Hand-over after the visit to a distributor for veterinary practices, teaching laboratories and small water-testing rooms.

Their customers separate blood, urine and sludge samples a few tubes at a time. They want a plain benchtop centrifuge that anyone can run after one minute's instruction. The big laboratory machines are too heavy and cost too much. Expected sales are 20,000 a year. Parts and assembly should cost no more than 50 dollars.

What it has to do:
- Spin six capped, round-bottomed 20 mL tubes. The tubes are 20 mm across and 95 mm long, and the cap adds 12 mm.
- Give at least 1,500 x g at the bottom of the tube, and turn down to 1,500 rpm for delicate samples.
- Run for any set time up to at least 45 minutes, then switch itself off.
- Fit a bench space 260 mm wide and 300 mm deep, under a shelf at 250 mm, lid shut and cord aside.
- Weigh no more than 4 kg, as it is put away after use.
- Run from 110 V, 60 Hz, through a NEMA 5-15 outlet.
- Stay where it is on a smooth bench when opposite tubes differ by 2 g.

Handling and safety:
- The lid opens with one hand and no more than 20 N. The user must be able to see whether the tubes have stopped.
- The motor loses its supply before the front of the lid has risen 3 mm, and can't run while the lid merely lies closed.
- Tubes do break. All six may spill, 120 mL in total, and no mains part may get wet. Whatever holds a broken tube must come out without tools and stand an autoclave at 121 °C. Everything else is wiped with 70% ethanol.

It is used indoors at ordinary room temperature, several short runs a day.

The designer's answer:

**1. What the tubes and the bench space demand**

A force of 1,500 x g at a radius of 100 mm needs √(1,500 × 9.81 / 0.1) = 384 rad/s, or 3,660 rpm. I choose 4,000 rpm. That gives 419² × 0.1 / 9.81 = 1,790 x g and leaves room for weak mains.

A full tube in its holder weighs about 36 g, with its centre near radius 63 mm. At full speed it pulls with 0.036 × 419² × 0.063 ≈ 400 N. A 2 g mismatch gives a rotating force of 22 N. Friction under a 3 to 4 kg machine can't be relied on to hold that.

**2. Tubes fixed at 45 degrees**

- *Swing-out holders* lose on width. Six 20 mm caps side by side start at radius 17 mm, so the tube bottoms reach 124 mm. With holder, 5 mm of air and a wall, the body is 267 mm across, over the 260 allowed.
- *Tubes fixed at 30 degrees* must start further along their axes before the caps clear each other. The deepest radius is then about 78 mm, which gives 1,400 x g at 4,000 rpm.
- *At 45 degrees* the deepest radius is 100 mm, and neighbouring caps stay 2.6 mm apart.

All six axes meet at one point, 4 mm above the plane the lid lies on. Each tube therefore leaves in a straight line through one 84 mm opening.

**3. The motor stands inside the ring of tubes**

A motor beside the chamber makes the machine 234 + 70 = 304 mm deep before any belt. A motor under a level floor raises the rotor by 28 mm, and the machine becomes 252 mm high. So the floor rises into a tower over the motor, and the tubes hang around it. The height is 224 mm.

The motor is a bought 110 V, 50 W series motor that drives the rotor directly. It stands on a 2 mm steel bracket on three rubber mounts. I estimate the first resonance near 900 rpm, below the lowest working speed, and the next at 5,000 rpm or more. Six ribs in the tower stop the motor's sway at about 2 mm. Three suction feet hold the machine to the bench.

**4. A pressed rotor**

Turning the rotor from solid starts with a billet of about 7 kg to leave under 0.5 kg. The cost aim rules that out at 20,000 a year. The rotor is drawn from 3 mm aluminium 5052-H32.

- Its middle is a spherical bowl centred on the point where the tubes meet, so every hole lies square to its tube.
- A conical skirt supports the outer ends and ends in a 12 mm straight hem.
- Spinning alone loads the hem with 2,680 × (419 × 0.104)² = 5 MPa. With two full tubes I estimate a peak of 60 MPa, about a third of yield, still to be tested.
- A 7 degree taper on a steel hub centres it, a 3 mm pin drives it, and an M6 cap nut clamps it.

The tubes sit in six polypropylene sleeves, which lift out by hand and stand the autoclave. At rest they lie on a shallow aluminium cone under the rotor. A thin ring under the nut has a dot for each place.

**5. Wet above, mains below**

The chamber floor is moulded in one piece with the housing wall, so there is no joint between them to seal. Most of it falls 1.5 degrees to a drain with a 9 mm bore, which passes through the base. The tower's opening has a rim 7 mm high. The cone under the rotor reaches radius 52 mm, so it drips outside the 43 mm tower top. All mains wiring is below the floor. Of the mains parts, only the motor's shaft and the lid switch pass through it, and the switch is a sealed type.

Floor and conical top can't leave one mould, so the shell parts at the shoulder. Both halves are flame-retardant ABS. Shell and floor in 1 mm steel would add about 0.8 kg and bring the machine to 4.1 kg.

**6. A lid that must be latched, not just closed**

The lid is clear polycarbonate with its catch moulded on. Near the catch a peg pushes an acetal link, which presses the switch by 2.5 mm. The switch makes at 1 mm, so it opens once the peg has risen 1.5 mm. The peg is 99 mm from the hinge and the lid's front edge 129 mm, so the front has then risen 1.5 × 129 / 99 = 2.0 mm. The catch is still bent at that moment, which adds about 0.7 mm at the front edge.

The lid's weight puts about 0.2 N on the peg, against the switch's 2 N spring. An unlatched lid therefore leaves the circuit open.

**7. Controls without a power supply or display**

The cost aim decides this. A bought clockwork timer switches the mains directly and covers 60 minutes in 270 degrees. A potentiometer and triac board set the speed without feedback; the board's triac, trimmers and other small parts aren't in the model yet. Two trimmers set 1,200 rpm at the second mark and 4,000 rpm at the last, where a dog under the knob meets a peg on the panel.

**8. How the pieces are made**

| Pieces | Process | What it asks of the shape |
|---|---|---|
| Housing, cover | injection moulding, side cores | draft, holes along the slides |
| Lid, link, panel, knobs, sleeves | injection moulding | even walls, flutes and scales along the pull |
| Rotor, cone under it | blanking and drawing | generous radii; holes pierced after drawing |
| Base, bracket, ring | stamping | webs wider than the sheet is thick |
| Hub | cold heading, then turning | seat and taper turned true to the bore |
| Feet | rubber moulded round bolt and nut | head buried in the neck |
| Speed board | etched, fitted, wave soldered | wide gaps between mains tracks |

Bought: motor, timer, potentiometer, lid switch, rubber mounts, fuse holder, cord set and grip, wires, ring terminals, hinge pin, fasteners, drain cup.

**9. Order of assembly**

1. Fit the lid switch, timer and panel to the housing.
2. Add the speed board with its potentiometer, then knobs, fuse holder and cord.
3. Bolt feet and mounts to the base. Screw the motor to its bracket, bolt it on, and fit the hub.
4. Join the wires, raise the base into the housing, and fix three screws.
5. From above, fit the cone, rotor, ring, washer and cap nut.
6. Fit inserts and link to the cover, and screw it on. Insert the sleeves, then pin the lid.
7. Trim both speeds. Test earth, insulation, vibration and lid cut-off. Pack the drain cup.

**10. Check against the brief**

| Target | Verdict |
|---|---|
| Six capped 20 x 95 tubes | met; caps 2.6 mm apart |
| 1,500 x g | met by calculation at 110 V: 1,790 at 4,000 rpm. Weak mains to be tested, as it falls below 1,500 if speed drops by more than 8% |
| Down to 1,500 rpm | 1,200 rpm by trimming; to be tested |
| 45 minutes, then off | met: 60 |
| 260 x 300 x 250 mm | met as drawn: 235 wide over the cover screws, 263 deep from knobs to fuse cap, 224 high; to be checked with the lid lock and with the steel ring, which needs a wider housing |
| 4 kg | 3.25 kg as drawn, which leaves 0.75 kg for the lid lock, cut-out and steel ring; to be weighed with them. Round the 78 mm high rotor, the ring takes about 0.4 kg per millimetre of thickness, so from 2 mm up other pieces must get lighter |
| 110 V, NEMA 5-15 | met: 110 V series motor, which runs on 60 Hz, and NEMA 5-15P plug |
| Stays put with 2 g mismatch | to be tested |
| Lid opens at 20 N or less | estimated 11 to 16 N; to be tested |
| Tubes visible | met: clear lid |
| Off before 3 mm, and when unlatched | first not shown: about 2.7 mm, which leaves the switch 0.3 × 99 / 129 = 0.23 mm of tolerance, still to be tested; a shorter peg would open it sooner. Second met by calculation: 0.2 N against 2 N |
| 120 mL spill | to be tested |
| Holder autoclaved, lifts out by hand | met: polypropylene sleeves, which melt near 160 °C; their 0.3 mm play after many cycles to be tested |
| Ethanol wiping | missed in the chamber, which can't be reached without tools; elsewhere to be tested on the lid's catch |
| 50 dollars | not costed |
| One minute's instruction | two knobs and a latch; to be tried with users |
| Several short runs a day, at room temperature | not shown: motor's heat over 60 minutes to be tested, brush life to be asked of its maker |

Weak spots I accept for the price, save where a change is named:

- There is no lid lock and no brake, so the lid can be opened while the rotor coasts. Markets whose safety rules demand a lock are closed to this machine until one is added. A lock must hold the lid shut until the rotor stands still.
- Nothing senses imbalance, and no steel ring surrounds the rotor. The catch gives way at an estimated 30 N from inside. A cut-out must stop the motor when a tube spins alone, but not at a 2 g mismatch. A steel ring, and a lid and cover that are both firmly fastened, must hold in a burst rotor.
- Speed follows the mains voltage. At 10% less speed the tubes get 0.9² × 1,790 = 1,450 x g, so this stays open: if weak mains cost over 8%, the board needs feedback, and a motor that still reaches 4,000 rpm on the lower voltage.
- Moving parts pass the link with only about 5 mm of air.
- The raised floor over the timer and board is level, so it must be wiped dry, but the 210 mm rotor covers it under an 84 mm opening. That floor needs a fall, and cover and rotor need fastenings that open by hand. The drain empties onto the bench if nothing stands under it. As it may carry blood, a loose polypropylene cup is packed with each machine. It is at most 84 mm across, to stand beside the rear foot, and 30 mm high, to slide under the housing's rim at 36 mm. With 1.5 mm walls it holds about 145 mL, against a spill of 120.
- The ring's dots are alike and don't identify a tube.
- A tilted sleeve holds about 25 mL, and a broken tube's walls take 5 of that, so a full 20 mL may just overflow. The sleeves must become deeper; 8 mm of tube is free below the cap.

The lid lock, cut-out, steel ring and firmer fastenings aren't yet in the model that follows, so the needs they serve are missed. I have still to work out how the lock can tell that the rotor stands still, and at what sway the cut-out trips. The same goes for how thick the ring and how strong the fastenings must be to stop a piece of the rotor, and how the link gets past the ring. All four must pass their tests before release. The cup is packed loose and isn't in the model either. They and the cup add to a cost I have yet to work out.

design.py (build123d, millimetres) builds the pieces and their assembly, and ends with product, the parts list, where each made piece names the folder of its shop programs. Its other words: bodies: what moves as one, the first standing still; joins: how the copies of a body hold; joints: a tree, each at 0 in the pose drawn; after: joints that move first; holds_by: the pair that keeps a setting, or hand, or load; loose: taken away before the rest moves; stops: copies that meet at the end of a range; followers: pushed along until they touch; cables: drawn only; order: each copy with the way it comes from, and how far; show: about six seconds of the product at work; limbs: a latch, tab or flap that bends as part of its piece; yearly: how many are made in a year; spec: the ratings, loads, sizes and flows of such a product. Part 1 of 2:

FILE: design.py
"""Low speed benchtop centrifuge: six places of 20 mL, 4000 rpm, with a timer and a speed control."""
from math import acos, asin, atan2, cos, degrees, radians, sin, sqrt, tan

from build123d import *


# Housing, and the conical cover on it
BODY_R, RIM_Z = 117, 36  # lower rim
TOP_R, TOP_Z = 51, 217  # where the 45 degree cone meets the top
WALL, DRAFT, SHOULDER_R, EDGE_R = 3, 1, 14, 4
SEAM_Z = 147  # the shell parts at the shoulder, as deck and cone can't leave one mould
LAP, LAP_R, LAP_PLAY, LAP_LEAD, CHAMBER_R = 10, 113.6, 0.2, 0.4, 112.6  # the cover's spigot, its lead-in, and the wall under it
INSERT_D, INSERT_L = 4, 4
OPENING_R, LIP_Z = 42, 206
CATCH_W, CATCH_Y, CATCH_Z = 13, -59.5, 214.2  # hood over the lid's barb
LEDGE_W, LEDGE_Y, LEDGE_Z, SCOOP_Z, SCOOP_DEPTH = 10, -57.5, 212.8, 204.5, 1.8
BLOCK_W, BLOCK_Y = 35, 64  # hinge block
PIN_D, PIN_Y, LUG_X, LUG_W, LUG_R = 3, 68.5, 6.5, 4, 4  # three lugs, all on the pin's grooved middle half
SCREW_ANGLES, SCREW_D, SCREW_Z = (90, 180, 270), 3, 53  # base and cover are screwed at the sides and rear
FLAT_W, FLAT_T = 20, 0.5  # flat strips inside the wall, behind controls, inlet and screws
RIB_R, RIB_ANGLES, REBATE_PLAY = 111, (150, 210, 270, 330, 30), 0.6  # ribs that stand on the base
CORD_Z, FUSE_Z, INLET_D, INLET_FLATS, INLET_WALL = 69, 89, 12, 10.8, 2.2

# Deck: the floor of the rotor's chamber, which roofs all mains parts
DECK_Z, DECK_T, DECK_FALL = 105, 2, 1.5  # it falls so many degrees toward the drain
STEP_W, STEP_Z = 128, 113.5  # raised over timer and board
TOWER_R, TOWER_Z, THROAT_R, THROAT_H = 43, 143, 17, 7  # raised over the motor, with a rim round the hub
SWAY, SNUBBERS, SNUBBER_Z = 2, 6, 122  # ribs in the tower stop the motor's sway long before the rotor meets anything
DRAIN_AT, DRAIN_ANGLE, DRAIN_D, DRAIN_WALL = 99, 120, 12, 1.5  # a pipe down through the base
POST_D, PILOT_D = 4.5, 1.7  # for tapping screws of 2.2

# Lid
LID_R, LID_T, DOME_R, DOME_H, LID_OPENS = 50, 3, 42, 4, 120
TONGUE_W, TONGUE_Y, TONGUE_T = 22, -60.5, 1.8
TAB_W, TAB_T, TAB_L, TAB_GAP, TAB_FILLET = 9.4, 1.6, 8, 0.3, 2
BARB, BARB_W, BARB_ANGLE = 1.1, 5, 45
WINDOW_W, WINDOW_L = 8, 9  # the tongue's arms beside this window are the catch's spring
KNUCKLE_W, KNUCKLE_H, KNUCKLE_PLAY = 8.5, 5.5, 0.3
EYE_PLAY, EYE_SHIFT = 0.3, 0.1  # the eyes lie forward, so that the tab's pull finds their play taken up

# Interlock: a peg near the catch pushes a plastic link down on a sealed switch in the deck
LINK_ANGLE, PEG_AT, PEG_D = 220, 47, 3
LINK_W, LINK_T, LINK_PLAY, LINK_LIFT, LINK_OVER = 8, 1.7, 0.3, 2.5, 0.6  # from the latched place it can rise by LINK_LIFT and sink by LINK_OVER
GROOVE, GROOVE_END, GUIDE_AT = 1.1, 108, 68  # it lies in a groove that runs out down the cone, between two ribs
LINK_POST, LINK_BACK, LINK_TOE, LINK_EYE_Z, LINK_EYE_D = 101.7, 112, 106.2, 153.5, 4.9  # three radii, and its eye
SWITCH_R, SWITCH_Z, SWITCH_D, SWITCH_SEAT, BUTTON_D, BUTTON_H = 104.3, 106, 12, 3, 9, 3.7  # drawn pressed

# Panel and knobs; scale angles count clockwise from the top
PANEL_L, PANEL_H, PANEL_T, PANEL_Z, ADHESIVE = 192, 80, 1, 91, 0.05
PANEL_FLANK_R, PANEL_END_R, EYE_X, EYE_D = 90, 28, 92, 2.2
DIAL_X, DIAL_R, TICK_R, MINUTE_R, TICK_W, TICK_DEPTH = 25.5, 21.5, 17, 19.8, 0.5, 0.3
TIMER_SWEEP, MINUTES, TIMER_SET = 270, 60, 122
SPEED_SWEEP, SPEED_MARKS, SPEED_SET = 240, 9, 10
STOP_AT, STOP_D, STOP_H, DOG_W = 11.3, 2.4, 1.5, 3  # at the last mark a dog under the speed knob meets a peg on the panel
KNOB_WALL, KNOB_DRAFT = 2, 1.5
KNOB_END, KNOB_GRIP = 5.5, 9.5  # from the face to the shaft's tip, and the length of the bore
TIMER_KNOB_D, TIMER_KNOB_H, TIMER_FLUTES = 33, 20, 24
SPEED_KNOB_D, SPEED_KNOB_H, SPEED_FLUTES, SKIRT_D, SKIRT_H = 19, 19, 16, 25, 4
SPINDLE_D, SPINDLE_L, SPINDLE_FLAT, FLAT_L = 6, 20, 4.5, 10  # 6 x 20 D shaft
KNOB_PLAY, CRUSH, CRUSH_R = 0.1, 0.1, 0.5  # the bore's play, and the bite and radius of its crush ribs

# Feet, base and motor
FOOT_AT, FOOT_ANGLES, CUP_R, CUP_H, NECK_R, FOOT_H = 72, (90, 210, 330), 32.5, 10, 12, 39.5
FOOT_BOLT, FOOT_STUD, FOOT_HOLLOW = 20, 11, 21  # the moulded-in M6 bolt, what stands out over its seat nut, and the neck's hollow
BASE_R, BASE_T, VENT_W, VENT_ROWS = 114.3, 2, 3, ((15, 38, 12), (84, 100, 24))  # vents: from, to, count
EAR_W, EAR_H, EAR_BEND, EAR_ROOT, EAR_RELIEF, COLLAR_H = 16, 20, 2, 108.5, 2, 1.3
EARTH_AT, BOND_AT = (35, 58), (32, 31)  # earth studs in base and bracket
MOUNT_AT, MOUNT_ANGLES, MOUNT_D, MOUNT_H, MOUNT_PLATE = 52, (30, 150, 270), 15, 15, 1.5
BRACKET_T, BRACKET_BORE, ARM_W, ARM_R = 2, 24.4, 20, 10
MOTOR_D, MOTOR_L, MOTOR_BOSS, MOTOR_SCREW_AT = 70, 80, 24, 26
SHAFT_D, SHAFT_FLAT, SHAFT_L = 8, 7, 15

# Rotor: the tubes' axes meet in the centre of its spherical bowl
PLACES, TILT, SPIN_R = 6, 45, 100
BOWL_Z, FLOOR_R, BRIM_ANGLE, BRIM_R, ROTOR_T, BEND_R = 221, 20, 60.5, 6, 3, 4
HEM, HEM_DRAFT = 12, 3  # straight edge, which keeps the skirt round under two tubes
BORE, SLEEVE_DEPTH, SLEEVE_WALL, SLEEVE_TAPER, FLANGE_D, FLANGE_T, SLEEVE_PLAY = 20.4, 87, 1.3, 0.7, 27.5, 1.5, 0.3
REST_R, REST_FLAT, REST_T = 52, 15, 1  # a cone under the rotor, which carries the sleeves at a standstill and sheds drips clear of the tower
TUBE_D, TUBE_L, CAP_L = 20, 95, 12  # 20 mL tube
RING_T, DOT_AT, DOT_D, WASHER_D, WASHER_T = 0.8, 17.5, 1.5, 20, 3  # the washer is thick, as it bridges the spigot's hole
HUB_D, HUB_L, HUB_BORE_L, HUB_CHAMFER = 20, 24, 17, 0.5
SEAT_D, SEAT_T, SET_SCREW_D, SET_SCREW_Z = 27, 5, 5, -14
SPIGOT_D, SPIGOT_ANGLE, SPIGOT_H = 12, 7, 4.5  # a short taper centres the rotor
DRIVE_AT, DRIVE_D, DRIVE_L, DRIVE_PROUD = 8, 3, 8, 4.4  # and a pin drives it
STUD_D, STUD_TOP, RELIEF_D, RELIEF_L = 6, 14.2, 4.6, 2

# Electrics
TIMER_D, TIMER_DEPTH, TIMER_SCREWS, TIMER_THREAD = 40, 28, 28, 8
POT_BUSH, POT_TAB_X, POT_PITCH, POT_PIN_Y = 7, 7.8, 5, 3.6
POT_LEGS, POT_WASHER_D = [(-3.5, 13), (3.5, 13)], 11.6  # the pins of its switch
BOARD = [(11, 1.5), (17, 56), (-43, 56), (-36, 7.5), (-12, 1.5)]
BOARD_T, BOARD_DROP, BOARD_HOLE_D, BOARD_HOLES = 1.6, 12.5, 2.7, [(12.5, 52), (-38.5, 52)]
BOARD_PADS = {"live": (-29, 50), "motor": (-4, 26)}
WIRE_D, TERMINAL_T, TOOTHED_T = 1.8, 0.75, 0.5
CORD_D, PLUG_W, PLUG_L = 6.2, 24, 52

# Worked out
LEAN = tan(radians(DRAFT))
CEILING = TOP_R + TOP_Z - WALL * sqrt(2)  # radius plus height, inside the cone
BASE_TOP = FOOT_H + BASE_T
EAR_AT = BODY_R - (FOOT_H - RIM_Z) * LEAN - WALL - FLAT_T
EAR_ANGLES = [angle - 90 for angle in SCREW_ANGLES]
BRACKET_Z = BASE_TOP + MOUNT_H
MOTOR_Z = BRACKET_Z + BRACKET_T
BALL = (SPIN_R - BORE / 2) / sin(radians(TILT))  # along a tube, from the bowl's centre to that of the sleeve's round end
MOUTH = BALL + BORE / 2 - SLEEVE_DEPTH  # the same, to its mouth
BOWL_R = sqrt((MOUTH + FLANGE_T) ** 2 + (FLANGE_D / 2) ** 2)
FLOOR_ANGLE = degrees(asin(FLOOR_R / (BOWL_R - BEND_R)))
FLOOR_Z = BOWL_Z - (BOWL_R - BEND_R) * cos(radians(FLOOR_ANGLE)) - BEND_R
SEAT_Z = FLOOR_Z - ROTOR_T - REST_T
SPIGOT_LEAN = tan(radians(SPIGOT_ANGLE))
ROTOR_BORE = SPIGOT_D - 2 * (REST_T + ROTOR_T) * SPIGOT_LEAN  # at its narrow end
ROTOR_PIERCED, RING_BORE, REST_BORE = ROTOR_BORE - 0.5, ROTOR_BORE + 0.2, SPIGOT_D + 0.1
SLEEVE_R = BORE / 2 + SLEEVE_WALL
POCKET_D = 2 * (SLEEVE_R + SLEEVE_TAPER) + SLEEVE_PLAY
TAB_Y = LEDGE_Y - TAB_GAP
CREST_Z = LEDGE_Z - TOP_Z - (BARB - TAB_GAP) / tan(radians(BARB_ANGLE))  # the barb's slope just meets the ledge: the shut catch isn't bent
PANEL_R = BODY_R - (PANEL_Z - RIM_Z) * LEAN + ADHESIVE
SEATING = ADHESIVE + WALL + FLAT_T  # from the panel's back to the controls' seats
POT_PINS = [*[(k * POT_PITCH, POT_PIN_Y) for k in (-1, 0, 1)], *POT_LEGS]
GROOVE_LINE = [(CEILING - TOP_Z + WALL + GROOVE, TOP_Z - WALL), (GROOVE_END, CEILING - GROOVE_END)]
UP, DOWN = (Align.CENTER, Align.CENTER, Align.MIN), (Align.CENTER, Align.CENTER, Align.MAX)
FLIP = Rot(180, 0, 0)


def polar(radius, angle):
    return Vector(radius, 0).rotate(Axis.Z, angle)


def spots(radius, angles):
    return [tuple(polar(radius, angle))[:2] for angle in angles]


def at(frame, x=0, y=0, z=0):
    return list((frame * Pos(x, y, z)).position)


def way(frame, z=1):
    return list(Vector(at(frame, z=z)) - frame.position)


def around(radius, angles, z=0):
    return [Rot(0, 0, angle) * Pos(radius, 0, z) for angle in angles]


def on_wall(angle, z):
    """A frame on the housing's wall, so many degrees right of the front: z points out, y up."""
    return Rot(0, 0, angle) * Pos(0, (z - RIM_Z) * LEAN - BODY_R, z) * Rot(90 - DRAFT, 0, 0)


def on_panel(x, y=0):
    """A frame on the panel's back, at the point x, y of its flat."""
    return Pos(0, 0, -PANEL_R) * Rot(0, degrees(x / (PANEL_R + PANEL_T / 2)), 0) * Pos(0, y, PANEL_R)


def in_place(number):
    """A frame at the mouth of a sleeve: z points out along it."""
    return Pos(0, 0, BOWL_Z) * Rot(0, 0, 360 / PLACES * number) * Rot(0, -TILT, 0) * Pos(0, 0, -MOUTH)


PANEL_AT = on_wall(0, PANEL_Z) * Pos(0, 0, ADHESIVE)
TIMER_AT, POT_AT = (PANEL_AT * on_panel(x) * Pos(0, 0, -SEATING) for x in (-DIAL_X, DIAL_X))
CORD_AT, FUSE_AT = (on_wall(180, z) * Pos(0, 0, INLET_WALL - WALL - FLAT_T) for z in (CORD_Z, FUSE_Z))
BASE_SCREWS = [on_wall(angle, SCREW_Z) for angle in SCREW_ANGLES]
COVER_SCREWS = [on_wall(angle, SEAM_Z - LAP / 2) * Rot(DRAFT, 0, 0) for angle in SCREW_ANGLES]
INSERTS = [place * Rot(0, 90, 0) for place in around(LAP_R - 0.02, EAR_ANGLES, SEAM_Z - LAP / 2)]
POT_CASE_AT = POT_AT * Rot(0, 0, 180)  # pins up: the board hangs under the deck, and its trimmers face a vent in the base
BOARD_AT = POT_CASE_AT * Pos(0, -BOARD_DROP - BOARD_T, 0) * Rot(-90, 0, 0)
BOARD_SCREWS = [Pos(at(BOARD_AT, *hole, BOARD_T + 0.03)) for hole in BOARD_HOLES]
LINK_AT = Rot(0, 0, LINK_ANGLE) * Rot(90, 0, 0)  # x points out, y up
LINK_POST_AT = Rot(0, 0, LINK_ANGLE) * Pos(LINK_POST, 0, LINK_EYE_Z - LINK_OVER)
SWITCH_AT = Rot(0, 0, LINK_ANGLE) * Pos(SWITCH_R, 0, SWITCH_Z) * Rot(0, 0, 90)
DRAIN_END = Rot(0, 0, DRAIN_ANGLE) * Pos(DRAIN_AT, 0, RIM_Z + 1)
PLUG_AT = Pos(100, -87, 13.7) * Rot(0, 0, -20) * Rot(-75, 0, 0) * Rot(0, 0, 120)


def flatted(diameter, flats):
    with BuildSketch() as section:
        Circle(diameter / 2)
        Rectangle(diameter, flats, mode=Mode.INTERSECT)
    return section.sketch


def d_section(diameter, over_flat):
    with BuildSketch() as section:
        Circle(diameter / 2)
        with Locations((0, over_flat - diameter)):
            Rectangle(diameter, diameter, mode=Mode.INTERSECT)
    return section.sketch


def drum(inset):
    """The housing's outer shape, or the shape that lies inset inside it."""
    foot, top = BODY_R - inset, (TOP_R - inset * tan(radians(22.5)), TOP_Z - inset)
    rise = (sum(top) - foot - RIM_Z) / (1 - LEAN)
    with BuildPart() as shape:
        with BuildSketch(Plane.XZ) as section:
            Polygon((0, RIM_Z), (foot, RIM_Z), (foot - rise * LEAN, RIM_Z + rise), top, (0, top[1]), align=None)
            fillet(section.vertices().sort_by(Axis.X)[-2], SHOULDER_R - inset)
            fillet(section.vertices().group_by(Axis.Y)[-1].sort_by(Axis.X)[-1], EDGE_R - inset)
        revolve(axis=Axis.Z)
    return shape.part


def block(width, y0, y1, top, height=20):
    """A drafted block that hangs from the height top."""
    with BuildPart() as shape:
        with BuildSketch(Plane.XY.offset(top)):
            with Locations((0, (y0 + y1) / 2)):
                Rectangle(width, abs(y1 - y0))
        extrude(amount=-height, taper=-DRAFT)
    return shape.part


def rib(width, depth, height):
    """It reaches from its origin toward +x, and thickens upward."""
    with BuildPart() as shape:
        with BuildSketch():
            Rectangle(depth, width, align=(Align.MIN, Align.CENTER))
        extrude(amount=height, taper=-DRAFT / 2)
    return shape.part


def post(diameter, height):
    """It thickens upward."""
    with BuildPart() as shape:
        Cone(diameter / 2, (diameter + height * LEAN) / 2, height, align=UP)
    return shape.part


def under_deck(inset):
    """All that lies under the deck's top, or so far inside it."""
    with BuildPart() as shape:
        with Locations((0, 0, TOWER_Z - inset)):
            Cone(TOWER_R - inset + 3, TOWER_R - inset, 60, align=DOWN)
        fillet(shape.edges().sort_by(Axis.Z)[-1], EDGE_R - inset)
        with Locations(Pos(0, 0, DECK_Z - inset) * Rot(0, 0, DRAIN_ANGLE) * Rot(0, DECK_FALL, 0)):
            Cylinder(2 * BODY_R, DECK_Z, align=DOWN)
        add(block(STEP_W - 2 * inset, -inset, -BODY_R, STEP_Z - inset))
    return shape.part


def dry_bay():
    """The room under the deck."""
    with BuildPart() as room:
        add(drum(WALL))
        add(under_deck(DECK_T), mode=Mode.INTERSECT)
        with Locations(TIMER_AT, POT_AT, *[place * Pos(0, 0, -WALL - FLAT_T) for place in BASE_SCREWS]):
            Box(FLAT_W, 2 * TOP_Z, WALL, align=UP, mode=Mode.SUBTRACT)
        with Locations(around(RIB_R, RIB_ANGLES, BASE_TOP)):
            add(rib(1.2, 2 * WALL, STEP_Z - BASE_TOP), mode=Mode.SUBTRACT)
        with Locations((0, 0, SNUBBER_Z)), PolarLocations(MOTOR_D / 2 + SWAY, SNUBBERS, 180 / SNUBBERS):
            add(rib(1.5, 2 * WALL, TOWER_Z - SNUBBER_Z), mode=Mode.SUBTRACT)
        with Locations([place * Pos(0, 0, BOARD_T + 0.06) for place in BOARD_SCREWS]):
            add(post(POST_D + 0.5, 10) - post(PILOT_D, 10), mode=Mode.SUBTRACT)
        with Locations(SWITCH_AT):
            Cylinder(SWITCH_D / 2 + WALL + 1, SWITCH_SEAT, align=DOWN, mode=Mode.SUBTRACT)
        with Locations(DRAIN_END):
            add(post(DRAIN_D, DECK_Z - RIM_Z), mode=Mode.SUBTRACT)
    return room.part


def make_housing():
    with BuildPart() as chamber:
        with BuildSketch(Plane.XZ):
            ledge, mouth = SEAM_Z - LAP, LAP_R + LAP * LEAN / 2
            Polygon((0, 0), (CHAMBER_R - 0.6 * ledge * LEAN, 0), (CHAMBER_R, ledge), (LAP_R, ledge), (mouth, SEAM_Z - 3 * LAP_LEAD),
                    (mouth + LAP_LEAD, SEAM_Z), (BODY_R, SEAM_Z), (BODY_R, TOP_Z + 1), (0, TOP_Z + 1), align=None)
        revolve(axis=Axis.Z)
        add(under_deck(0), mode=Mode.SUBTRACT)
        with Locations((0, 0, TOWER_Z)):
            Cone(THROAT_R + DECK_T, THROAT_R + DECK_T - 0.2, THROAT_H, align=UP, mode=Mode.SUBTRACT)
        with Locations(SWITCH_AT):
            Cylinder(SWITCH_D / 2 + WALL + 1, SWITCH_SEAT, align=DOWN, mode=Mode.SUBTRACT)
    with BuildPart() as housing:
        add(drum(0))
        add([chamber.part, dry_bay()], mode=Mode.SUBTRACT)
        # hub, drain and lid switch pass the deck
        with Locations((0, 0, TOWER_Z - DECK_T)):
            add(post(2 * THROAT_R, DECK_T + THROAT_H), mode=Mode.SUBTRACT)
        with Locations(DRAIN_END):
            add(post(DRAIN_D - 2 * DRAIN_WALL, DECK_Z - RIM_Z), mode=Mode.SUBTRACT)
        with Locations(SWITCH_AT):
            Hole(SWITCH_D / 2 + 0.15, SWITCH_SEAT)
        # rebate for the base; screws of base and cover
        with BuildSketch(Plane.XZ):
            rebate = BASE_R + REBATE_PLAY
            Polygon((RIB_R - 1, RIM_Z), (rebate + 0.1, RIM_Z), (rebate, BASE_TOP), (RIB_R - 1, BASE_TOP), align=None)
        revolve(axis=Axis.Z, mode=Mode.SUBTRACT)
        with Locations(BASE_SCREWS):
            CounterSinkHole(SCREW_D / 2 + 0.2, SCREW_D / 2 + 2, 2 * WALL, 90)
        with Locations(COVER_SCREWS):
            Hole(SCREW_D / 2 + 0.2, WALL)
        # holes for the timer and the potentiometer run straight to the front, as one side core draws
        screws = [TIMER_AT * Pos(0, side * TIMER_SCREWS / 2) for side in (-1, 1)]
        with Locations([screw * Pos(0, 0, SEATING) for screw in screws]):
            Cone(1.5, 3.55, 2.05, align=DOWN, mode=Mode.SUBTRACT)
        for frames, diameter in (([TIMER_AT], SPINDLE_D + 3), ([POT_AT], POT_BUSH + 1.2), ([POT_CASE_AT * Pos(POT_TAB_X, 0)], 3), (screws, 3.8)):
            with Locations([Location(at(frame, z=1.2), (90, 0, 0)) for frame in frames]):
                Hole(diameter / 2, 2 * WALL)
        # cord grip and fuse holder, on flat seats
        for frame, diameter in ((CORD_AT, INLET_D), (FUSE_AT, INLET_D + 0.3)):
            with Locations(frame):
                Cone(8, 8.2, WALL, align=UP, mode=Mode.SUBTRACT)
            with BuildSketch(frame):
                add(flatted(diameter, INLET_FLATS))
            extrude(amount=WALL, both=True, mode=Mode.SUBTRACT)
    return housing.part


def cover_room():
    with BuildPart() as room:
        add([drum(WALL), block(BLOCK_W - 2 * WALL, OPENING_R, BLOCK_Y - WALL, TOP_Z - WALL)])
        with Locations(around(LAP_R - INSERT_L - 0.5, EAR_ANGLES, SEAM_Z - LAP)):
            add(rib(2 * INSERT_D, 2 * WALL, 2 * LAP), mode=Mode.SUBTRACT)
        # the link's groove, guide ribs and post
        with BuildSketch(LINK_AT):
            Polygon((PEG_AT, SEAM_Z), *GROOVE_LINE[::-1], (PEG_AT, TOP_Z - WALL), align=None)
        extrude(amount=LINK_W / 2 + LINK_PLAY, both=True)
        with BuildSketch(*[LINK_AT * Pos(GUIDE_AT, CEILING - GUIDE_AT, side * (LINK_W / 2 + LINK_PLAY + 0.75)) for side in (-1, 1)]):
            Polygon((-3, 4), (-2.9, -1.5), (2.9, -7.5), (3, -2), align=None)
        extrude(amount=0.75, both=True, mode=Mode.SUBTRACT)
        with Locations(LINK_POST_AT):
            add(post(POST_D, 15) - post(PILOT_D, 7.5), mode=Mode.SUBTRACT)
    return room.part


def make_cover():
    with BuildPart() as scoop:  # under the catch, sunk a little into the cone
        with BuildSketch(Plane.YZ):
            cone = SCOOP_DEPTH - TOP_R - TOP_Z
            Polygon((cone + LEDGE_Z, LEDGE_Z), (cone + SCOOP_Z, SCOOP_Z), (-70, SCOOP_Z - 0.1), (-70, TOP_Z),
                    (LEDGE_Y, TOP_Z), (LEDGE_Y, LEDGE_Z), align=None)
        extrude(amount=LEDGE_W / 2, both=True)
    with BuildPart() as lugs:
        with BuildSketch(Plane.YZ):
            with Locations((PIN_Y, TOP_Z)):
                Circle(LUG_R)
            Polygon((BLOCK_Y - 1, TOP_Z - 24), (PIN_Y + LUG_R + 24 * LEAN, TOP_Z - 24), (PIN_Y + LUG_R, TOP_Z), (BLOCK_Y - 1, TOP_Z), align=None)
        extrude(amount=LUG_X + LUG_W, both=True)
        with GridLocations(LUG_X, 0, 3, 1):
            add(block(LUG_W - 2 * LUG_R * LEAN, 0, 2 * PIN_Y, TOP_Z + LUG_R, 30), mode=Mode.INTERSECT)
    with BuildPart() as cover:
        add([drum(0), block(CATCH_W, -OPENING_R, CATCH_Y, CATCH_Z), block(BLOCK_W, OPENING_R, BLOCK_Y, TOP_Z), lugs.part])
        split(bisect_by=Plane.XY.offset(SEAM_Z))
        with Locations((0, 0, SEAM_Z - LAP + LAP_PLAY)):
            add(post(2 * (LAP_R - LAP_PLAY), LAP))
        add([cover_room(), scoop.part], mode=Mode.SUBTRACT)
        with Locations((0, 0, LIP_Z)):
            Cone(OPENING_R + WALL - 0.6, OPENING_R + WALL - 0.4, TOP_Z - 1 - LIP_Z, align=UP)
            Cone(OPENING_R, OPENING_R + 0.2, TOP_Z - LIP_Z, align=UP, mode=Mode.SUBTRACT)
        mouth = cover.faces().filter_by(Plane.XY).sort_by(Axis.Z)[-1].inner_wires()[0]
        fillet(mouth.edges(), 2)
        # hinge pin, lid peg and inserts
        with Locations((0, PIN_Y, TOP_Z)):
            Cylinder(PIN_D / 2, BLOCK_W, rotation=(0, 90, 0), mode=Mode.SUBTRACT)
        with Locations(around(PEG_AT, [LINK_ANGLE], TOP_Z)):
            Hole(PEG_D / 2 + 0.7, WALL)
        with Locations(INSERTS):
            Hole(INSERT_D / 2, INSERT_L + 1)
    return cover.part


def make_lid():
    """Drawn shut, with the origin in the middle of its underside."""
    root = LID_T - TONGUE_T
    turn = radians(LID_OPENS)
    heel = (PIN_Y - BLOCK_Y) / (sin(turn) * LEAN - cos(turn))  # meets the hinge block when the lid is open
    with BuildPart() as knuckles:
        with BuildSketch(Plane.YZ):
            Polygon((DOME_R, 0), (PIN_Y + heel, 0), (PIN_Y + heel, KNUCKLE_H), (LID_R + 4, KNUCKLE_H), (DOME_R, LID_T), align=None)
            with Locations((PIN_Y - EYE_SHIFT, 0)):
                Circle(LUG_R)
                Circle((PIN_D + EYE_PLAY) / 2, mode=Mode.SUBTRACT)
        extrude(amount=BLOCK_W, both=True)
        with BuildSketch(), GridLocations(2 * (LUG_X + KNUCKLE_PLAY) + LUG_W + KNUCKLE_W, 0, 2, 1):
            Rectangle(KNUCKLE_W, 2 * (PIN_Y + heel))
        extrude(amount=KNUCKLE_H + 1, both=True, taper=DRAFT, mode=Mode.INTERSECT)
    with BuildPart() as tab:  # its root is rounded in front and at both sides
        with BuildSketch(Plane.YZ) as side:
            front = TAB_Y - TAB_T
            Polygon((front - 1, LID_T), (front - 1, root), (front, root), (TAB_Y - TAB_T / 2, -TAB_L), (TAB_Y, -TAB_L), (TAB_Y, LID_T), align=None)
            fillet(side.vertices().sort_by_distance((front, root))[0], 0.9)
        extrude(amount=TONGUE_W / 2, both=True)
        with BuildSketch(Plane.XZ) as face:
            edge = TAB_W / 2
            Polygon((0, -TAB_L), (edge - 0.8, -TAB_L), (edge, 0.8 - TAB_L), (edge + TAB_L * LEAN / 2, root), (edge + 3, root), (edge + 3, LID_T), (0, LID_T), align=None)
            fillet(face.vertices().sort_by_distance((edge, root))[0], TAB_FILLET)
            mirror(about=Plane.YZ)
        extrude(amount=-TONGUE_Y, mode=Mode.INTERSECT)
    with BuildPart() as lid:
        with BuildSketch() as plan:
            Circle(LID_R)
            Rectangle(BLOCK_W, BLOCK_Y, align=(Align.CENTER, Align.MIN))
            fillet(plan.vertices().filter_by_position(Axis.Y, 1, LID_R), 5)
        extrude(amount=LID_T)
        with BuildSketch(Plane.XY.offset(root)) as tongue:
            Rectangle(TONGUE_W, -TONGUE_Y, align=(Align.CENTER, Align.MAX))
            fillet(tongue.vertices().group_by(Axis.Y)[0], 2)
        extrude(amount=TONGUE_T)
        fillet(lid.faces().sort_by(Axis.Z)[-1].edges().filter_by(GeomType.CIRCLE).filter_by(lambda e: e.radius > DOME_R), 0.8)
        for z, radius, mode in ((LID_T, DOME_R, Mode.ADD), (0, DOME_R - 0.5, Mode.SUBTRACT)):
            with BuildSketch(Plane.XZ):
                with BuildLine():
                    TangentArc((0, z + DOME_H), (radius, z), tangent=(1, 0))
                    Polyline((radius, z), (0, z), (0, z + DOME_H))
                make_face()
            revolve(axis=Axis.Z, mode=mode)
        add([tab.part, knuckles.part])
        # the barb, under the window through which it is moulded
        with BuildSketch(), Locations((0, TAB_Y + WINDOW_L / 2)):
            RectangleRounded(WINDOW_W, WINDOW_L, (WINDOW_W - BARB_W) / 2)
        extrude(amount=LID_T, mode=Mode.SUBTRACT)
        with BuildSketch(Plane.YZ):
            Polygon((TAB_Y, -TAB_L), (TAB_Y + BARB, CREST_Z), (TAB_Y, CREST_Z + BARB / tan(radians(BARB_ANGLE))), align=None)
        extrude(amount=BARB_W / 2, both=True)
        with Locations(spots(PEG_AT, [LINK_ANGLE])):
            Cone(PEG_D / 2 - 0.3, PEG_D / 2, WALL + LINK_LIFT, align=DOWN)
    return lid.part


def make_link():
    """Drawn pressed, with x the radius and y the height. It leans on the cover's lip, and its eye slides on the post."""
    nose, foot, thick = OPENING_R + WALL - 0.2, SWITCH_Z + BUTTON_H, LINK_T * sqrt(2)
    neck, knee = (Vector(r, z - LINK_LIFT) - (LINK_PLAY, 0) for r, z in GROOVE_LINE)
    eye = LINK_POST - LINK_W / 2
    with BuildPart() as link:
        with BuildSketch():
            Polygon(knee, neck, (nose, neck.Y), (nose, neck.Y - thick), neck - (0, thick), knee - (0, thick),
                    (LINK_BACK - LINK_PLAY - LINK_T, SEAM_Z - 4), (LINK_BACK - LINK_T, foot + 6), (LINK_TOE, foot + 1), (LINK_TOE, foot),
                    (LINK_BACK, foot), (LINK_BACK - LINK_PLAY, SEAM_Z - 3), align=None)
            Polygon((eye, LINK_EYE_Z), (knee.X - thick, LINK_EYE_Z), (eye, LINK_EYE_Z + knee.X - thick - eye), align=None)
        extrude(amount=LINK_W / 2, both=True, taper=DRAFT / 2)
        with Locations(Pos(LINK_POST, LINK_EYE_Z) * Rot(90, 0, 0)):
            Hole(LINK_EYE_D / 2, 15)
    return link.part


def panel_outline():
    """In the flat: a straight top and bottom, and ends of three arcs each."""
    end = Vector(PANEL_L / 2 - PANEL_END_R, 0)
    angle = degrees(asin((PANEL_FLANK_R - PANEL_H / 2) / (PANEL_FLANK_R - PANEL_END_R)))
    flank = end - polar(PANEL_FLANK_R - PANEL_END_R, angle)
    with BuildSketch() as flat:
        with BuildLine():
            CenterArc(end, PANEL_END_R, 0, angle)
            CenterArc(flank, PANEL_FLANK_R, angle, 90 - angle)
            Line((flank.X, PANEL_H / 2), (0, PANEL_H / 2))
            mirror(about=Plane.YZ)
            mirror(about=Plane.XZ)
        make_face()
    return flat.face()


def roll(start, end):
    """The layer that lies between two heights over the panel's back."""
    with BuildPart() as layer:
        with BuildSketch(Plane.XZ), Locations((0, -PANEL_R)):
            Circle(PANEL_R + end)
            Circle(PANEL_R + start, mode=Mode.SUBTRACT)
        extrude(amount=PANEL_H, both=True)
    return layer.part


def make_panel():
    """Its origin is the middle of its back; z points out."""
    minutes = [(TIMER_SWEEP * (k / MINUTES - 0.5), MINUTE_R if k % 5 else DIAL_R) for k in range(MINUTES + 1)]
    speeds = [(SPEED_SWEEP * (k / (SPEED_MARKS - 1) - 0.5), DIAL_R) for k in range(SPEED_MARKS)]
    with BuildPart() as scales:
        for dial, radius, sweep, ticks in ((-DIAL_X, DIAL_R, TIMER_SWEEP, minutes), (DIAL_X, TICK_R, SPEED_SWEEP, speeds)):
            with BuildSketch(on_panel(dial)):
                with BuildLine():
                    CenterArc((0, 0), radius, 90 - sweep / 2, sweep)
                trace(line_width=TICK_W)
                for angle, reach in ticks:
                    with Locations(Rot(0, 0, -angle) * Pos(0, (TICK_R + reach) / 2)):
                        Rectangle(TICK_W, reach - TICK_R + TICK_W / 2)
            extrude(amount=5, dir=(0, 0, 1), both=True)
        add(roll(PANEL_T - TICK_DEPTH, 2), mode=Mode.INTERSECT)
    with BuildPart() as stop:
        with Locations(Pos(at(on_panel(DIAL_X) * Rot(0, 0, -SPEED_SWEEP / 2), (DOG_W + STOP_D) / 2 + 0.1, STOP_AT - 0.3, 2 * PANEL_T))):
            Cylinder(STOP_D / 2, 4 * STOP_H)
        add(roll(PANEL_T / 2, PANEL_T + STOP_H + 0.3), mode=Mode.INTERSECT)
    with BuildPart() as panel:
        for reach in (PANEL_R / 2, PANEL_R + 2):  # the outline, carried out from the housing's axis
            with BuildSketch(Plane.XY.offset(reach - PANEL_R)):
                with BuildLine():
                    for edge in panel_outline().outer_wire().order_edges():
                        points = [edge @ (k / 16) for k in range(17)]
                        Spline([(reach * tan(p.X / (PANEL_R + PANEL_T / 2)), p.Y) for p in points])
                make_face()
        loft(ruled=True)
        add(roll(0, PANEL_T), mode=Mode.INTERSECT)
        keyholes = [(-DIAL_X, side * TIMER_SCREWS / 2, 3.5) for side in (-1, 1)]  # under the knob: a key reaches the timer's captive screws
        for x, y, diameter in ((-EYE_X, 0, EYE_D), (EYE_X, 0, EYE_D), (-DIAL_X, 0, SPINDLE_D + 2), (DIAL_X, 0, POT_WASHER_D + 1), *keyholes):
            with Locations(Pos(at(on_panel(x, y), z=PANEL_T / 2))):
                Hole(diameter / 2, 3)
        add(scales.part, mode=Mode.SUBTRACT)
        add(stop.part)
    return panel.part


def knob(diameter, height, flutes, skirt=0):
    """A hollow fluted knob with a D bore; its pointer lies toward +y."""
    foot, top = diameter / 2, diameter / 2 - height * tan(radians(KNOB_DRAFT))
    start, grip = SKIRT_H if skirt else 0, height - KNOB_END - KNOB_GRIP
    outside = [(skirt / 2, 0), (skirt / 2 - 0.1, 1.5), (foot - 0.1, start)] if skirt else [(foot, 0)]
    inside = [(foot - KNOB_WALL - 0.1, start - 1), (skirt / 2 - KNOB_WALL, 0)] if skirt else [(foot - KNOB_WALL, 0)]
    with BuildPart() as part:
        with BuildSketch(Plane.XZ):
            Polygon(*outside, (top, height - 1.2), (top - 0.4, height - 0.7), (top - 0.9, height - 0.7), (top - 1.1, height), (0, height), (0, grip),
                    (4.6, grip), (4.8, height - KNOB_WALL), (top - KNOB_WALL, height - KNOB_WALL), *inside, align=None)
        revolve(axis=Axis.Z)
        with PolarLocations(foot + 0.3 - start * tan(radians(KNOB_DRAFT)), flutes, 180 / flutes), Locations((0, 0, start)):
            with Locations(Rot(0, -KNOB_DRAFT, 0) * Pos(0, 0, 0.2 if skirt else -1)):
                Cylinder(0.8, height + 1, align=UP, mode=Mode.SUBTRACT)
        with Locations(Pos(0, foot + 0.1, 0) * Rot(KNOB_DRAFT, 0, 0) * Pos(0, 0, start - 1)):
            Cylinder(0.45, height + 1, align=UP, mode=Mode.SUBTRACT)  # pointer line
        if skirt:
            with BuildSketch(Plane.YZ):
                Polygon((foot, start - 0.6), (skirt / 2, 0.9), (skirt / 2, start + 1), (foot, start + 1), align=None)
            extrude(amount=0.4, both=True, mode=Mode.SUBTRACT)
            with Locations((0, STOP_AT)):
                Box(DOG_W, STOP_H, STOP_H, align=DOWN)
        with BuildSketch(Plane.XY.offset(height - KNOB_END)):
            add(d_section(SPINDLE_D + KNOB_PLAY, SPINDLE_FLAT + KNOB_PLAY))
        extrude(amount=-KNOB_GRIP, taper=-0.6, mode=Mode.SUBTRACT)
        with BuildSketch(Plane.XY.offset(grip)):  # crush ribs: three on the round, two on the flat
            with Locations(spots(SPINDLE_D / 2 + CRUSH_R - CRUSH, (180, 270, 0))):
                Circle(CRUSH_R)
            with Locations((0, SPINDLE_FLAT - SPINDLE_D / 2 + CRUSH_R - CRUSH)), GridLocations(SPINDLE_D / 2, 0, 2, 1):
                Circle(CRUSH_R)
        extrude(amount=KNOB_GRIP)
        with Locations((0, -0.7, height - KNOB_END)):
            Cone(2, 1.9, KNOB_END - KNOB_WALL, align=UP, mode=Mode.SUBTRACT)  # cores the boss out
    return part.part


def make_timer_knob():
    return knob(TIMER_KNOB_D, TIMER_KNOB_H, TIMER_FLUTES)


def make_speed_knob():
    return knob(SPEED_KNOB_D, SPEED_KNOB_H, SPEED_FLUTES, SKIRT_D)


FOOT_BOLT_AT, FOOT_SEAT_AT = Pos(0, 0, FOOT_H + FOOT_STUD - FOOT_BOLT) * FLIP, Pos(0, 0, FOOT_H) * FLIP


def foot_insert():
    """The bolt's head anchors it in the rubber; the nut lies flush, so that the base is clamped on steel."""
    return FOOT_BOLT_AT * make_foot_bolt() + FOOT_SEAT_AT * nut(6, 10, 5.2)


def make_foot():
    with BuildPart() as foot:
        with BuildSketch(Plane.XZ) as section:
            with BuildLine():
                Polyline((CUP_R - 1, 0), (CUP_R, 0), (CUP_R, 1))
                RadiusArc((CUP_R, 1), (NECK_R, CUP_H), -60)
                Polyline((NECK_R, CUP_H), (NECK_R - 0.3, FOOT_H), (0, FOOT_H), (0, FOOT_HOLLOW), (5, FOOT_HOLLOW), (5.5, 5.5))
                RadiusArc((5.5, 5.5), (CUP_R - 1, 0), 80)
            make_face()
            fillet(section.vertices().sort_by_distance((NECK_R, CUP_H))[0], 2)
        revolve(axis=Axis.Z)
        add(foot_insert(), mode=Mode.SUBTRACT)
    return foot.part


# holes: diameter and places; vents: the centres of their two ends
BASE_HOLES = [(6.6, spots(FOOT_AT, FOOT_ANGLES)), (4.5, spots(MOUNT_AT, MOUNT_ANGLES)), (4, [EARTH_AT]), (DRAIN_D + 2, spots(DRAIN_AT, [DRAIN_ANGLE]))]
VENTS = [[spots(r, [360 / count * (k + 0.5)])[0] for r in (start, end)] for start, end, count in VENT_ROWS for k in range(count)]
BRACKET_CORNERS = [tuple(Vector(MOUNT_AT + ARM_W / 2, side * ARM_W / 2).rotate(Axis.Z, angle))[:2] for angle in MOUNT_ANGLES for side in (-1, 1)]
BRACKET_HOLES = [(BRACKET_BORE, [(0, 0)]), (4.5, [*spots(MOUNT_AT, MOUNT_ANGLES), *spots(MOTOR_SCREW_AT, FOOT_ANGLES)]), (4, [BOND_AT])]


def base_disc():
    with BuildSketch() as disc:
        Circle(BASE_R)
        with Locations(around(EAR_ROOT, EAR_ANGLES)):
            Rectangle(EAR_W, EAR_W + 2 * EAR_RELIEF, align=(Align.MIN, Align.CENTER), mode=Mode.SUBTRACT)
    return disc.sketch


def make_base():
    """A vented disc with three turned-up ears; each has a tapped collar."""
    with BuildPart() as ear:
        with BuildSketch(Plane.XZ):
            with BuildLine():
                FilletPolyline((EAR_ROOT, 0), (EAR_AT, 0), (EAR_AT - EAR_H * LEAN, EAR_H), radius=EAR_BEND + BASE_T)
                offset(amount=BASE_T, side=Side.LEFT)
            make_face()
        extrude(amount=EAR_W / 2, both=True)
        with Locations(Pos(0, 0, -FOOT_H) * on_wall(90, SCREW_Z) * Pos(0, 0, -WALL - FLAT_T)):
            Cylinder((SCREW_D + BASE_T) / 2, BASE_T + COLLAR_H, align=DOWN)
            Hole(SCREW_D / 2, 2 * BASE_T)
    with BuildPart() as base:
        with BuildSketch():
            add(base_disc())
            for diameter, places in BASE_HOLES:
                with Locations(places):
                    Circle(diameter / 2, mode=Mode.SUBTRACT)
            for start, end, count in VENT_ROWS:
                with PolarLocations((start + end) / 2, count, 180 / count):
                    SlotCenterToCenter(end - start, VENT_W, mode=Mode.SUBTRACT)
        extrude(amount=BASE_T)
        with Locations(around(0, EAR_ANGLES)):
            add(ear.part)
    return base.part


def make_bracket():
    with BuildPart() as bracket:
        with BuildSketch() as plan:
            Polygon(*BRACKET_CORNERS, align=None)
            fillet(plan.vertices(), ARM_R)
            for diameter, places in BRACKET_HOLES:
                with Locations(places):
                    Circle(diameter / 2, mode=Mode.SUBTRACT)
        extrude(amount=BRACKET_T)
    return bracket.part


def spigot_hole(diameter):
    """With a notch for the drive pin."""
    with BuildSketch() as hole:
        Circle(diameter / 2)
        SlotCenterPoint((DRIVE_AT / 2, 0), (DRIVE_AT + 0.1, 0), DRIVE_D + 0.2)
    return hole.sketch


def dish(upper, lower):
    """A round pressing, from the lines of its two faces."""
    with BuildPart() as shape:
        with BuildSketch(Plane.XZ):
            with BuildLine():
                add([upper, lower])
                Line(upper @ 0, lower @ 0)
                Line(upper @ 1, lower @ 1)
            make_face()
        revolve(axis=Axis.Z)
    return shape.part


def rotor_line(depth):
    """The rotor's section from its axis to its hem, depth under its upper face; the floor's top is at 0."""
    centre = Vector(0, BOWL_Z - FLOOR_Z)
    brim, knee = centre + polar(BOWL_R + BRIM_R, BRIM_ANGLE - 90), centre + polar(BALL, TILT - 90)
    cradle = SLEEVE_R + SLEEVE_PLAY + ROTOR_T  # the knee cradles the sleeves' round ends
    span = knee - brim
    slope = degrees(atan2(span.Y, span.X) + acos((BRIM_R - cradle) / span.length))
    with BuildLine() as line:
        Line((0, -depth), (FLOOR_R, -depth))
        CenterArc((FLOOR_R, BEND_R), BEND_R + depth, -90, FLOOR_ANGLE)
        CenterArc(centre, BOWL_R + depth, FLOOR_ANGLE - 90, BRIM_ANGLE - FLOOR_ANGLE)
        top = CenterArc(brim, BRIM_R - depth, BRIM_ANGLE + 90, slope - BRIM_ANGLE - 90)
        bend = CenterArc(knee, cradle - depth, slope, HEM_DRAFT - slope)
        Line(top @ 1, bend @ 0)
        Line(bend @ 1, bend @ 1 + polar(HEM, HEM_DRAFT - 90))
    return Wire(line.edges())


def make_rotor():
    with BuildPart() as rotor:
        add(dish(rotor_line(0), rotor_line(ROTOR_T)))
        with Locations([Pos(0, 0, -FLOOR_Z) * in_place(k) for k in range(PLACES)]):
            Hole(POCKET_D / 2, 10)
        with BuildSketch():
            add(spigot_hole(ROTOR_PIERCED))
        extrude(amount=-ROTOR_T, mode=Mode.SUBTRACT)
        Cone(ROTOR_BORE / 2 + ROTOR_T * SPIGOT_LEAN, ROTOR_BORE / 2, ROTOR_T, align=DOWN, mode=Mode.SUBTRACT)
    return rotor.part


def rest_line(depth):
    """The sleeve rest's section, depth under its upper face; its rim passes just under the sleeves."""
    reach = SLEEVE_R + SLEEVE_TAPER / 2 + SLEEVE_PLAY
    rim = Vector(REST_R, BOWL_Z - SEAT_Z - REST_T - (reach + REST_R * cos(radians(TILT))) / sin(radians(TILT)))
    fall = atan2(-rim.Y, REST_R - REST_FLAT)
    with BuildLine() as line:
        FilletPolyline((0, -depth), (REST_FLAT - depth * tan(fall / 2), -depth), rim - (0, depth / cos(fall)), radius=BEND_R - depth)
    return Wire(line.edges().sort_by(Axis.X))


def make_sleeve_rest():
    with BuildPart() as rest:
        add(dish(rest_line(0), rest_line(REST_T)))
        with BuildSketch():
            add(spigot_hole(REST_BORE))
        extrude(amount=-REST_T, mode=Mode.SUBTRACT)
    return rest.part


def make_sleeve():
    """Its origin is the middle of its mouth. The rim's underside fits the rotor's bowl."""
    ball, neck, bore = MOUTH - BALL, SLEEVE_R + SLEEVE_TAPER, BORE / 2 + SLEEVE_TAPER
    with BuildPart() as sleeve:
        with BuildSketch(Plane.XZ):
            with BuildLine():
                Polyline((BORE / 2, ball), (bore, -1), (bore + 0.6, 0), (FLANGE_D / 2 - 0.1, 0), (FLANGE_D / 2, -FLANGE_T),
                         (neck, MOUTH - sqrt(BOWL_R**2 - neck**2)), (SLEEVE_R, ball))
                outer = CenterArc((0, ball), SLEEVE_R, 0, -90)
                inner = CenterArc((0, ball), BORE / 2, 0, -90)
                Line(outer @ 1, inner @ 1)
            make_face()
        revolve(axis=Axis.Z)
    return sleeve.part


def make_number_ring():
    with BuildPart() as ring:
        with BuildSketch():
            Circle(FLOOR_R)
            add(spigot_hole(RING_BORE), mode=Mode.SUBTRACT)
            with PolarLocations(DOT_AT, PLACES):
                Circle(DOT_D / 2, mode=Mode.SUBTRACT)
        extrude(amount=RING_T)
    return ring.part

def make_hub():
    """Its origin is the middle of the rotor's seat."""
    floor = HUB_BORE_L - HUB_L
    with BuildPart() as hub:
        with BuildSketch(Plane.XZ):
            Polygon((0, STUD_TOP), (RELIEF_D / 2, STUD_TOP), (STUD_D / 2, STUD_TOP - (STUD_D - RELIEF_D) / 2), (STUD_D / 2, SPIGOT_H + RELIEF_L),
                    (RELIEF_D / 2, SPIGOT_H + RELIEF_L), (RELIEF_D / 2, SPIGOT_H), (SPIGOT_D / 2 - SPIGOT_H * SPIGOT_LEAN, SPIGOT_H), (SPIGOT_D / 2, 0), (SEAT_D / 2, 0),
                    (SEAT_D / 2, -SEAT_T), (HUB_D / 2, -SEAT_T), (HUB_D / 2, HUB_CHAMFER - HUB_L), (HUB_D / 2 - HUB_CHAMFER, -HUB_L),
                    (SHAFT_D / 2, -HUB_L), (SHAFT_D / 2, floor), (0, floor + SHAFT_D / 2 * tan(radians(31))), align=None)
        revolve(axis=Axis.Z)
        with Locations((DRIVE_AT, 0)):
            Hole(DRIVE_D / 2 - 0.01, DRIVE_L - DRIVE_PROUD + 0.6)
        with Locations(Pos(0, 0, SET_SCREW_Z) * Rot(-90, 0, 0)):
            Cylinder(SET_SCREW_D / 2, HUB_D, align=UP, mode=Mode.SUBTRACT)
    return hub.part


def make_board():
    with BuildPart() as board:
        with BuildSketch() as plan:
            Polygon(*BOARD, align=None)
            for diameter, places in ((1.2, POT_PINS), (1.5, [*POT_LEGS, *BOARD_PADS.values()]), (BOARD_HOLE_D, BOARD_HOLES)):
                with Locations(places):
                    Circle(diameter / 2, mode=Mode.SUBTRACT)
        extrude(amount=BOARD_T)
    return board.part


# Bought parts


def stack(*steps):
    """Cylinders on the z axis, each given by its diameter and its two ends."""
    with BuildPart() as part:
        for diameter, start, end in steps:
            with Locations((0, 0, (start + end) / 2)):
                Cylinder(diameter / 2, abs(end - start))
    return part.part


def nut(thread, flats, height, collar=0):
    with BuildPart() as part:
        add(hexagon(flats, 0, height))
        if collar:
            Cylinder(flats * 0.47, height + collar, align=UP)
        Hole(thread / 2, height + collar)
    return part.part


def washer(bore, diameter, thickness):
    with BuildPart() as part:
        Cylinder(diameter / 2, thickness, align=UP)
        Hole(bore / 2, thickness)
    return part.part


def pan_screw(thread, length, head, height):
    with BuildPart() as screw:
        add(stack((head, 0, height), (thread, -length, 0)))
        fillet(screw.edges().sort_by(Axis.Z)[-1], height / 2)
        with Locations((0, 0, height)), PolarLocations(0, 2, angular_range=180):
            Box(head / 2, head / 9, height, mode=Mode.SUBTRACT)
    return screw.part


def hexagon(flats, start, end):
    with BuildPart() as part:
        with BuildSketch(Plane.XY.offset(start)):
            RegularPolygon(flats / 2, 6, major_radius=False)
        extrude(amount=end - start)
    return part.part


def countersunk_screw(thread, length):
    with BuildPart() as screw:
        Cone(thread / 2, 1.12 * thread, 0.62 * thread, align=DOWN)
        Cylinder(thread / 2, length, align=DOWN)
        add(hexagon(thread * 0.63, -0.43 * thread, 0), mode=Mode.SUBTRACT)
    return screw.part


def make_hinge_pin():
    with BuildPart() as pin:
        Cylinder(PIN_D / 2, BLOCK_W)
        with PolarLocations(PIN_D / 2 - 0.3, 3):
            Cylinder(0.4, BLOCK_W / 2)  # the grooves' ridges, which bite in the lugs
    return pin.part


def make_insert():
    return stack((INSERT_D, -INSERT_L, 0)) - stack((SCREW_D, -INSERT_L, 0))


def make_set_screw():
    return stack((SET_SCREW_D, -6, 0)) - hexagon(2.5, -2.3, 0)


def make_foot_bolt():
    return hexagon(10, 0, 4) + stack((6, -FOOT_BOLT, 0))


def make_foot_nut():
    return nut(6, 10, 6) + washer(6, 14.2, 1.1)


def make_cap_nut():
    with BuildPart() as cap:
        add(nut(STUD_D, 10, 4.8))
        Cylinder(4.75, 7.25, align=UP)
        with Locations((0, 0, 7.25)):
            Sphere(4.75, arc_size1=0, align=UP)
        Cylinder(STUD_D / 2, 7.2, align=UP, mode=Mode.SUBTRACT)
    return cap.part


def make_motor():
    with BuildPart() as motor:
        add(stack((MOTOR_D, 0, MOTOR_L), (MOTOR_BOSS, -4, MOTOR_L + 3), (MOTOR_D + 2, 32, 62)))
        with Locations(Pos(0, 0, 18) * Rot(0, 90, 0)):
            Cylinder(6, MOTOR_D + 14)  # brush caps
        with Locations((0, 0, 7), (0, 0, MOTOR_L - 12)), PolarLocations(MOTOR_D / 2, 8):
            Cylinder(4, 6, rotation=(0, 90, 0), mode=Mode.SUBTRACT)  # its fan draws in below and blows out above
        with Locations(around(MOTOR_SCREW_AT, FOOT_ANGLES)):
            Hole(2, 9)
        with Locations((0, 0, 2)):
            Cylinder(5.05, MOTOR_L + 1, align=UP, mode=Mode.SUBTRACT)
    return motor.part


def make_motor_shaft():
    shoulder = SEAT_Z - HUB_L - MOTOR_Z
    with BuildPart() as shaft:
        add(stack((10, 2.1, shoulder), (SHAFT_D - 0.02, shoulder, shoulder + SHAFT_L)))
        with Locations((0, SHAFT_FLAT, shoulder + 3)):
            Box(SHAFT_D, SHAFT_D, SHAFT_L, align=UP, mode=Mode.SUBTRACT)
    return shaft.part


def make_spindle():
    with BuildPart() as spindle:
        add(stack((SPINDLE_D, -1.5, SPINDLE_L - FLAT_L)))
        with BuildSketch():
            add(d_section(SPINDLE_D, SPINDLE_FLAT))
        extrude(amount=SPINDLE_L)
        chamfer(spindle.edges().group_by(Axis.Z)[-1], 0.5)
    return spindle.part


def make_timer():
    with BuildPart() as timer:
        add(stack((TIMER_D, -TIMER_DEPTH, -2.5)))
        Box(16, TIMER_SCREWS + 10, 2.5, align=DOWN)  # mounting strap
        with Locations((0, 0, -TIMER_DEPTH)), GridLocations(14, 0, 2, 1):
            Box(0.8, 6.3, 9, align=DOWN)  # tabs
        with GridLocations(0, TIMER_SCREWS, 1, 2):
            Hole(1.5, TIMER_THREAD)
        Hole(SPINDLE_D / 2 + 0.05, 1.6)
    return timer.part


def make_potentiometer():
    with BuildPart() as pot:
        add(stack((16.5, -14.5, 0), (POT_BUSH, 0, 7)))
        with Locations((0, -BOARD_DROP / 2, -POT_PIN_Y)):
            Box(14, BOARD_DROP, 1.4)
        with Locations([(x, -BOARD_DROP / 2, -y) for x, y in POT_LEGS]):
            Box(2, BOARD_DROP, 0.4)
        with Locations([(x, -BOARD_DROP - 1.5, -y) for x, y in POT_PINS]):
            Box(0.9, 3, 0.4)  # pins and legs
        with Locations((POT_TAB_X, 0, 0.5)):
            Box(0.9, 2.4, 2)  # locating tab
        with Locations((0, 0, -1.6)):
            Cylinder(SPINDLE_D / 2 + 0.05, 9, align=UP, mode=Mode.SUBTRACT)
    return pot.part


def make_lid_switch():
    """Its head seals on the deck at z = 0."""
    with BuildPart() as switch:
        add(stack((SWITCH_D + 3, 0, 2.5), (SWITCH_D, -12, 0), (SWITCH_D - 1, -18, -12)))
        with Locations((0, 0, -18)), GridLocations(5, 0, 2, 1):
            Box(0.5, 2.8, 6, align=DOWN)  # tabs
        Hole(BUTTON_D / 2 + 0.05, 7)
    return switch.part


def make_fuse_holder():
    with BuildPart() as holder:
        add(stack((INLET_D, -11, 0), (8, -28, -11)))
        Box(INLET_D, INLET_FLATS - 0.2, 60, mode=Mode.INTERSECT)
        add(stack((15, 0, 3), (12, 3, 10)))
        with Locations((0, 0, 10)):
            Box(12, 1.2, 3, mode=Mode.SUBTRACT)  # slot in the cap
        with Locations((0, 0, -28), (0, 4, -22)):
            Box(4.8, 0.8, 8, align=DOWN)  # tabs
    return holder.part


def make_cord_grip():
    neck = 2.5
    with BuildPart() as grip:
        add(stack((INLET_D - 0.2, -neck, 0)))
        with Locations((0, 0, -neck)):
            Cone(INLET_D / 2 - 0.9, INLET_D / 2 + 0.5, 7.2, align=DOWN)  # snaps behind the wall
        Box(2 * INLET_D, INLET_FLATS - 0.2, 30, mode=Mode.INTERSECT)
        add(stack((15, 0, 6.4)))
        Hole(CORD_D / 2, 10)
    return grip.part


def make_ring_terminal():
    with BuildPart() as terminal:
        Cylinder(4, TERMINAL_T, align=UP)
        with Locations((5, 0)):
            Box(6, 2.8, TERMINAL_T, align=UP)
        with Locations((11, 0, 1.7)):
            Cylinder(1.7, 8, rotation=(0, 90, 0))
            Cylinder(WIRE_D / 2, 8, rotation=(0, 90, 0), mode=Mode.SUBTRACT)
        Hole(2.15, 1)
    return terminal.part


def make_plug():
    """NEMA 5-15P. Its face lies on z = 0, and the cord leaves at +z."""
    with BuildPart() as plug:
        with BuildSketch() as face:
            RectangleRounded(PLUG_W, 17, 1.5)
            with Locations((0, -7)):
                SlotOverall(22, 13, rotation=90)
        extrude(amount=17)
        for z, width, depth in ((17, PLUG_W, 17), (25, 17, 15), (36, 14, 13)):
            with BuildSketch(Plane.XY.offset(z)):
                RectangleRounded(width, depth, 1.5)
        loft(ruled=True)
        add(stack((9, 36, PLUG_L), *[(13 - k * 0.6, 37.5 + 3.5 * k, 39.7 + 3.5 * k) for k in range(4)]))
    return plug.part


def make_plug_pins():
    with BuildPart() as pins:
        add(Pos(0, -11.9) * stack((4.75, -20.6, 0)))
        fillet(pins.edges().sort_by(Axis.Z)[0], 2)
        with GridLocations(12.7, 0, 2, 1):
            Box(1.52, 6.35, 17, align=DOWN)
        with Locations((0, 0, -11.7)):
            Cylinder(1.6, PLUG_W, rotation=(0, 90, 0), mode=Mode.SUBTRACT)
    return pins.part


def make_tube():
    """Round bottomed, with its cap; the origin is its tip."""
    with BuildPart() as tube:
        for radius, mode in ((TUBE_D / 2, Mode.ADD), (TUBE_D / 2 - 1, Mode.SUBTRACT)):
            with Locations((0, 0, TUBE_D / 2)):
                Sphere(radius, mode=mode)
                Cylinder(radius, TUBE_L - TUBE_D / 2, align=UP, mode=mode)
        add(stack((TUBE_D - 1, TUBE_L, TUBE_L + 1), (TUBE_D, TUBE_L + 1, TUBE_L + CAP_L)))
    return tube.part


MOUNTS, FEET = around(MOUNT_AT, MOUNT_ANGLES, BASE_TOP), around(FOOT_AT, FOOT_ANGLES)
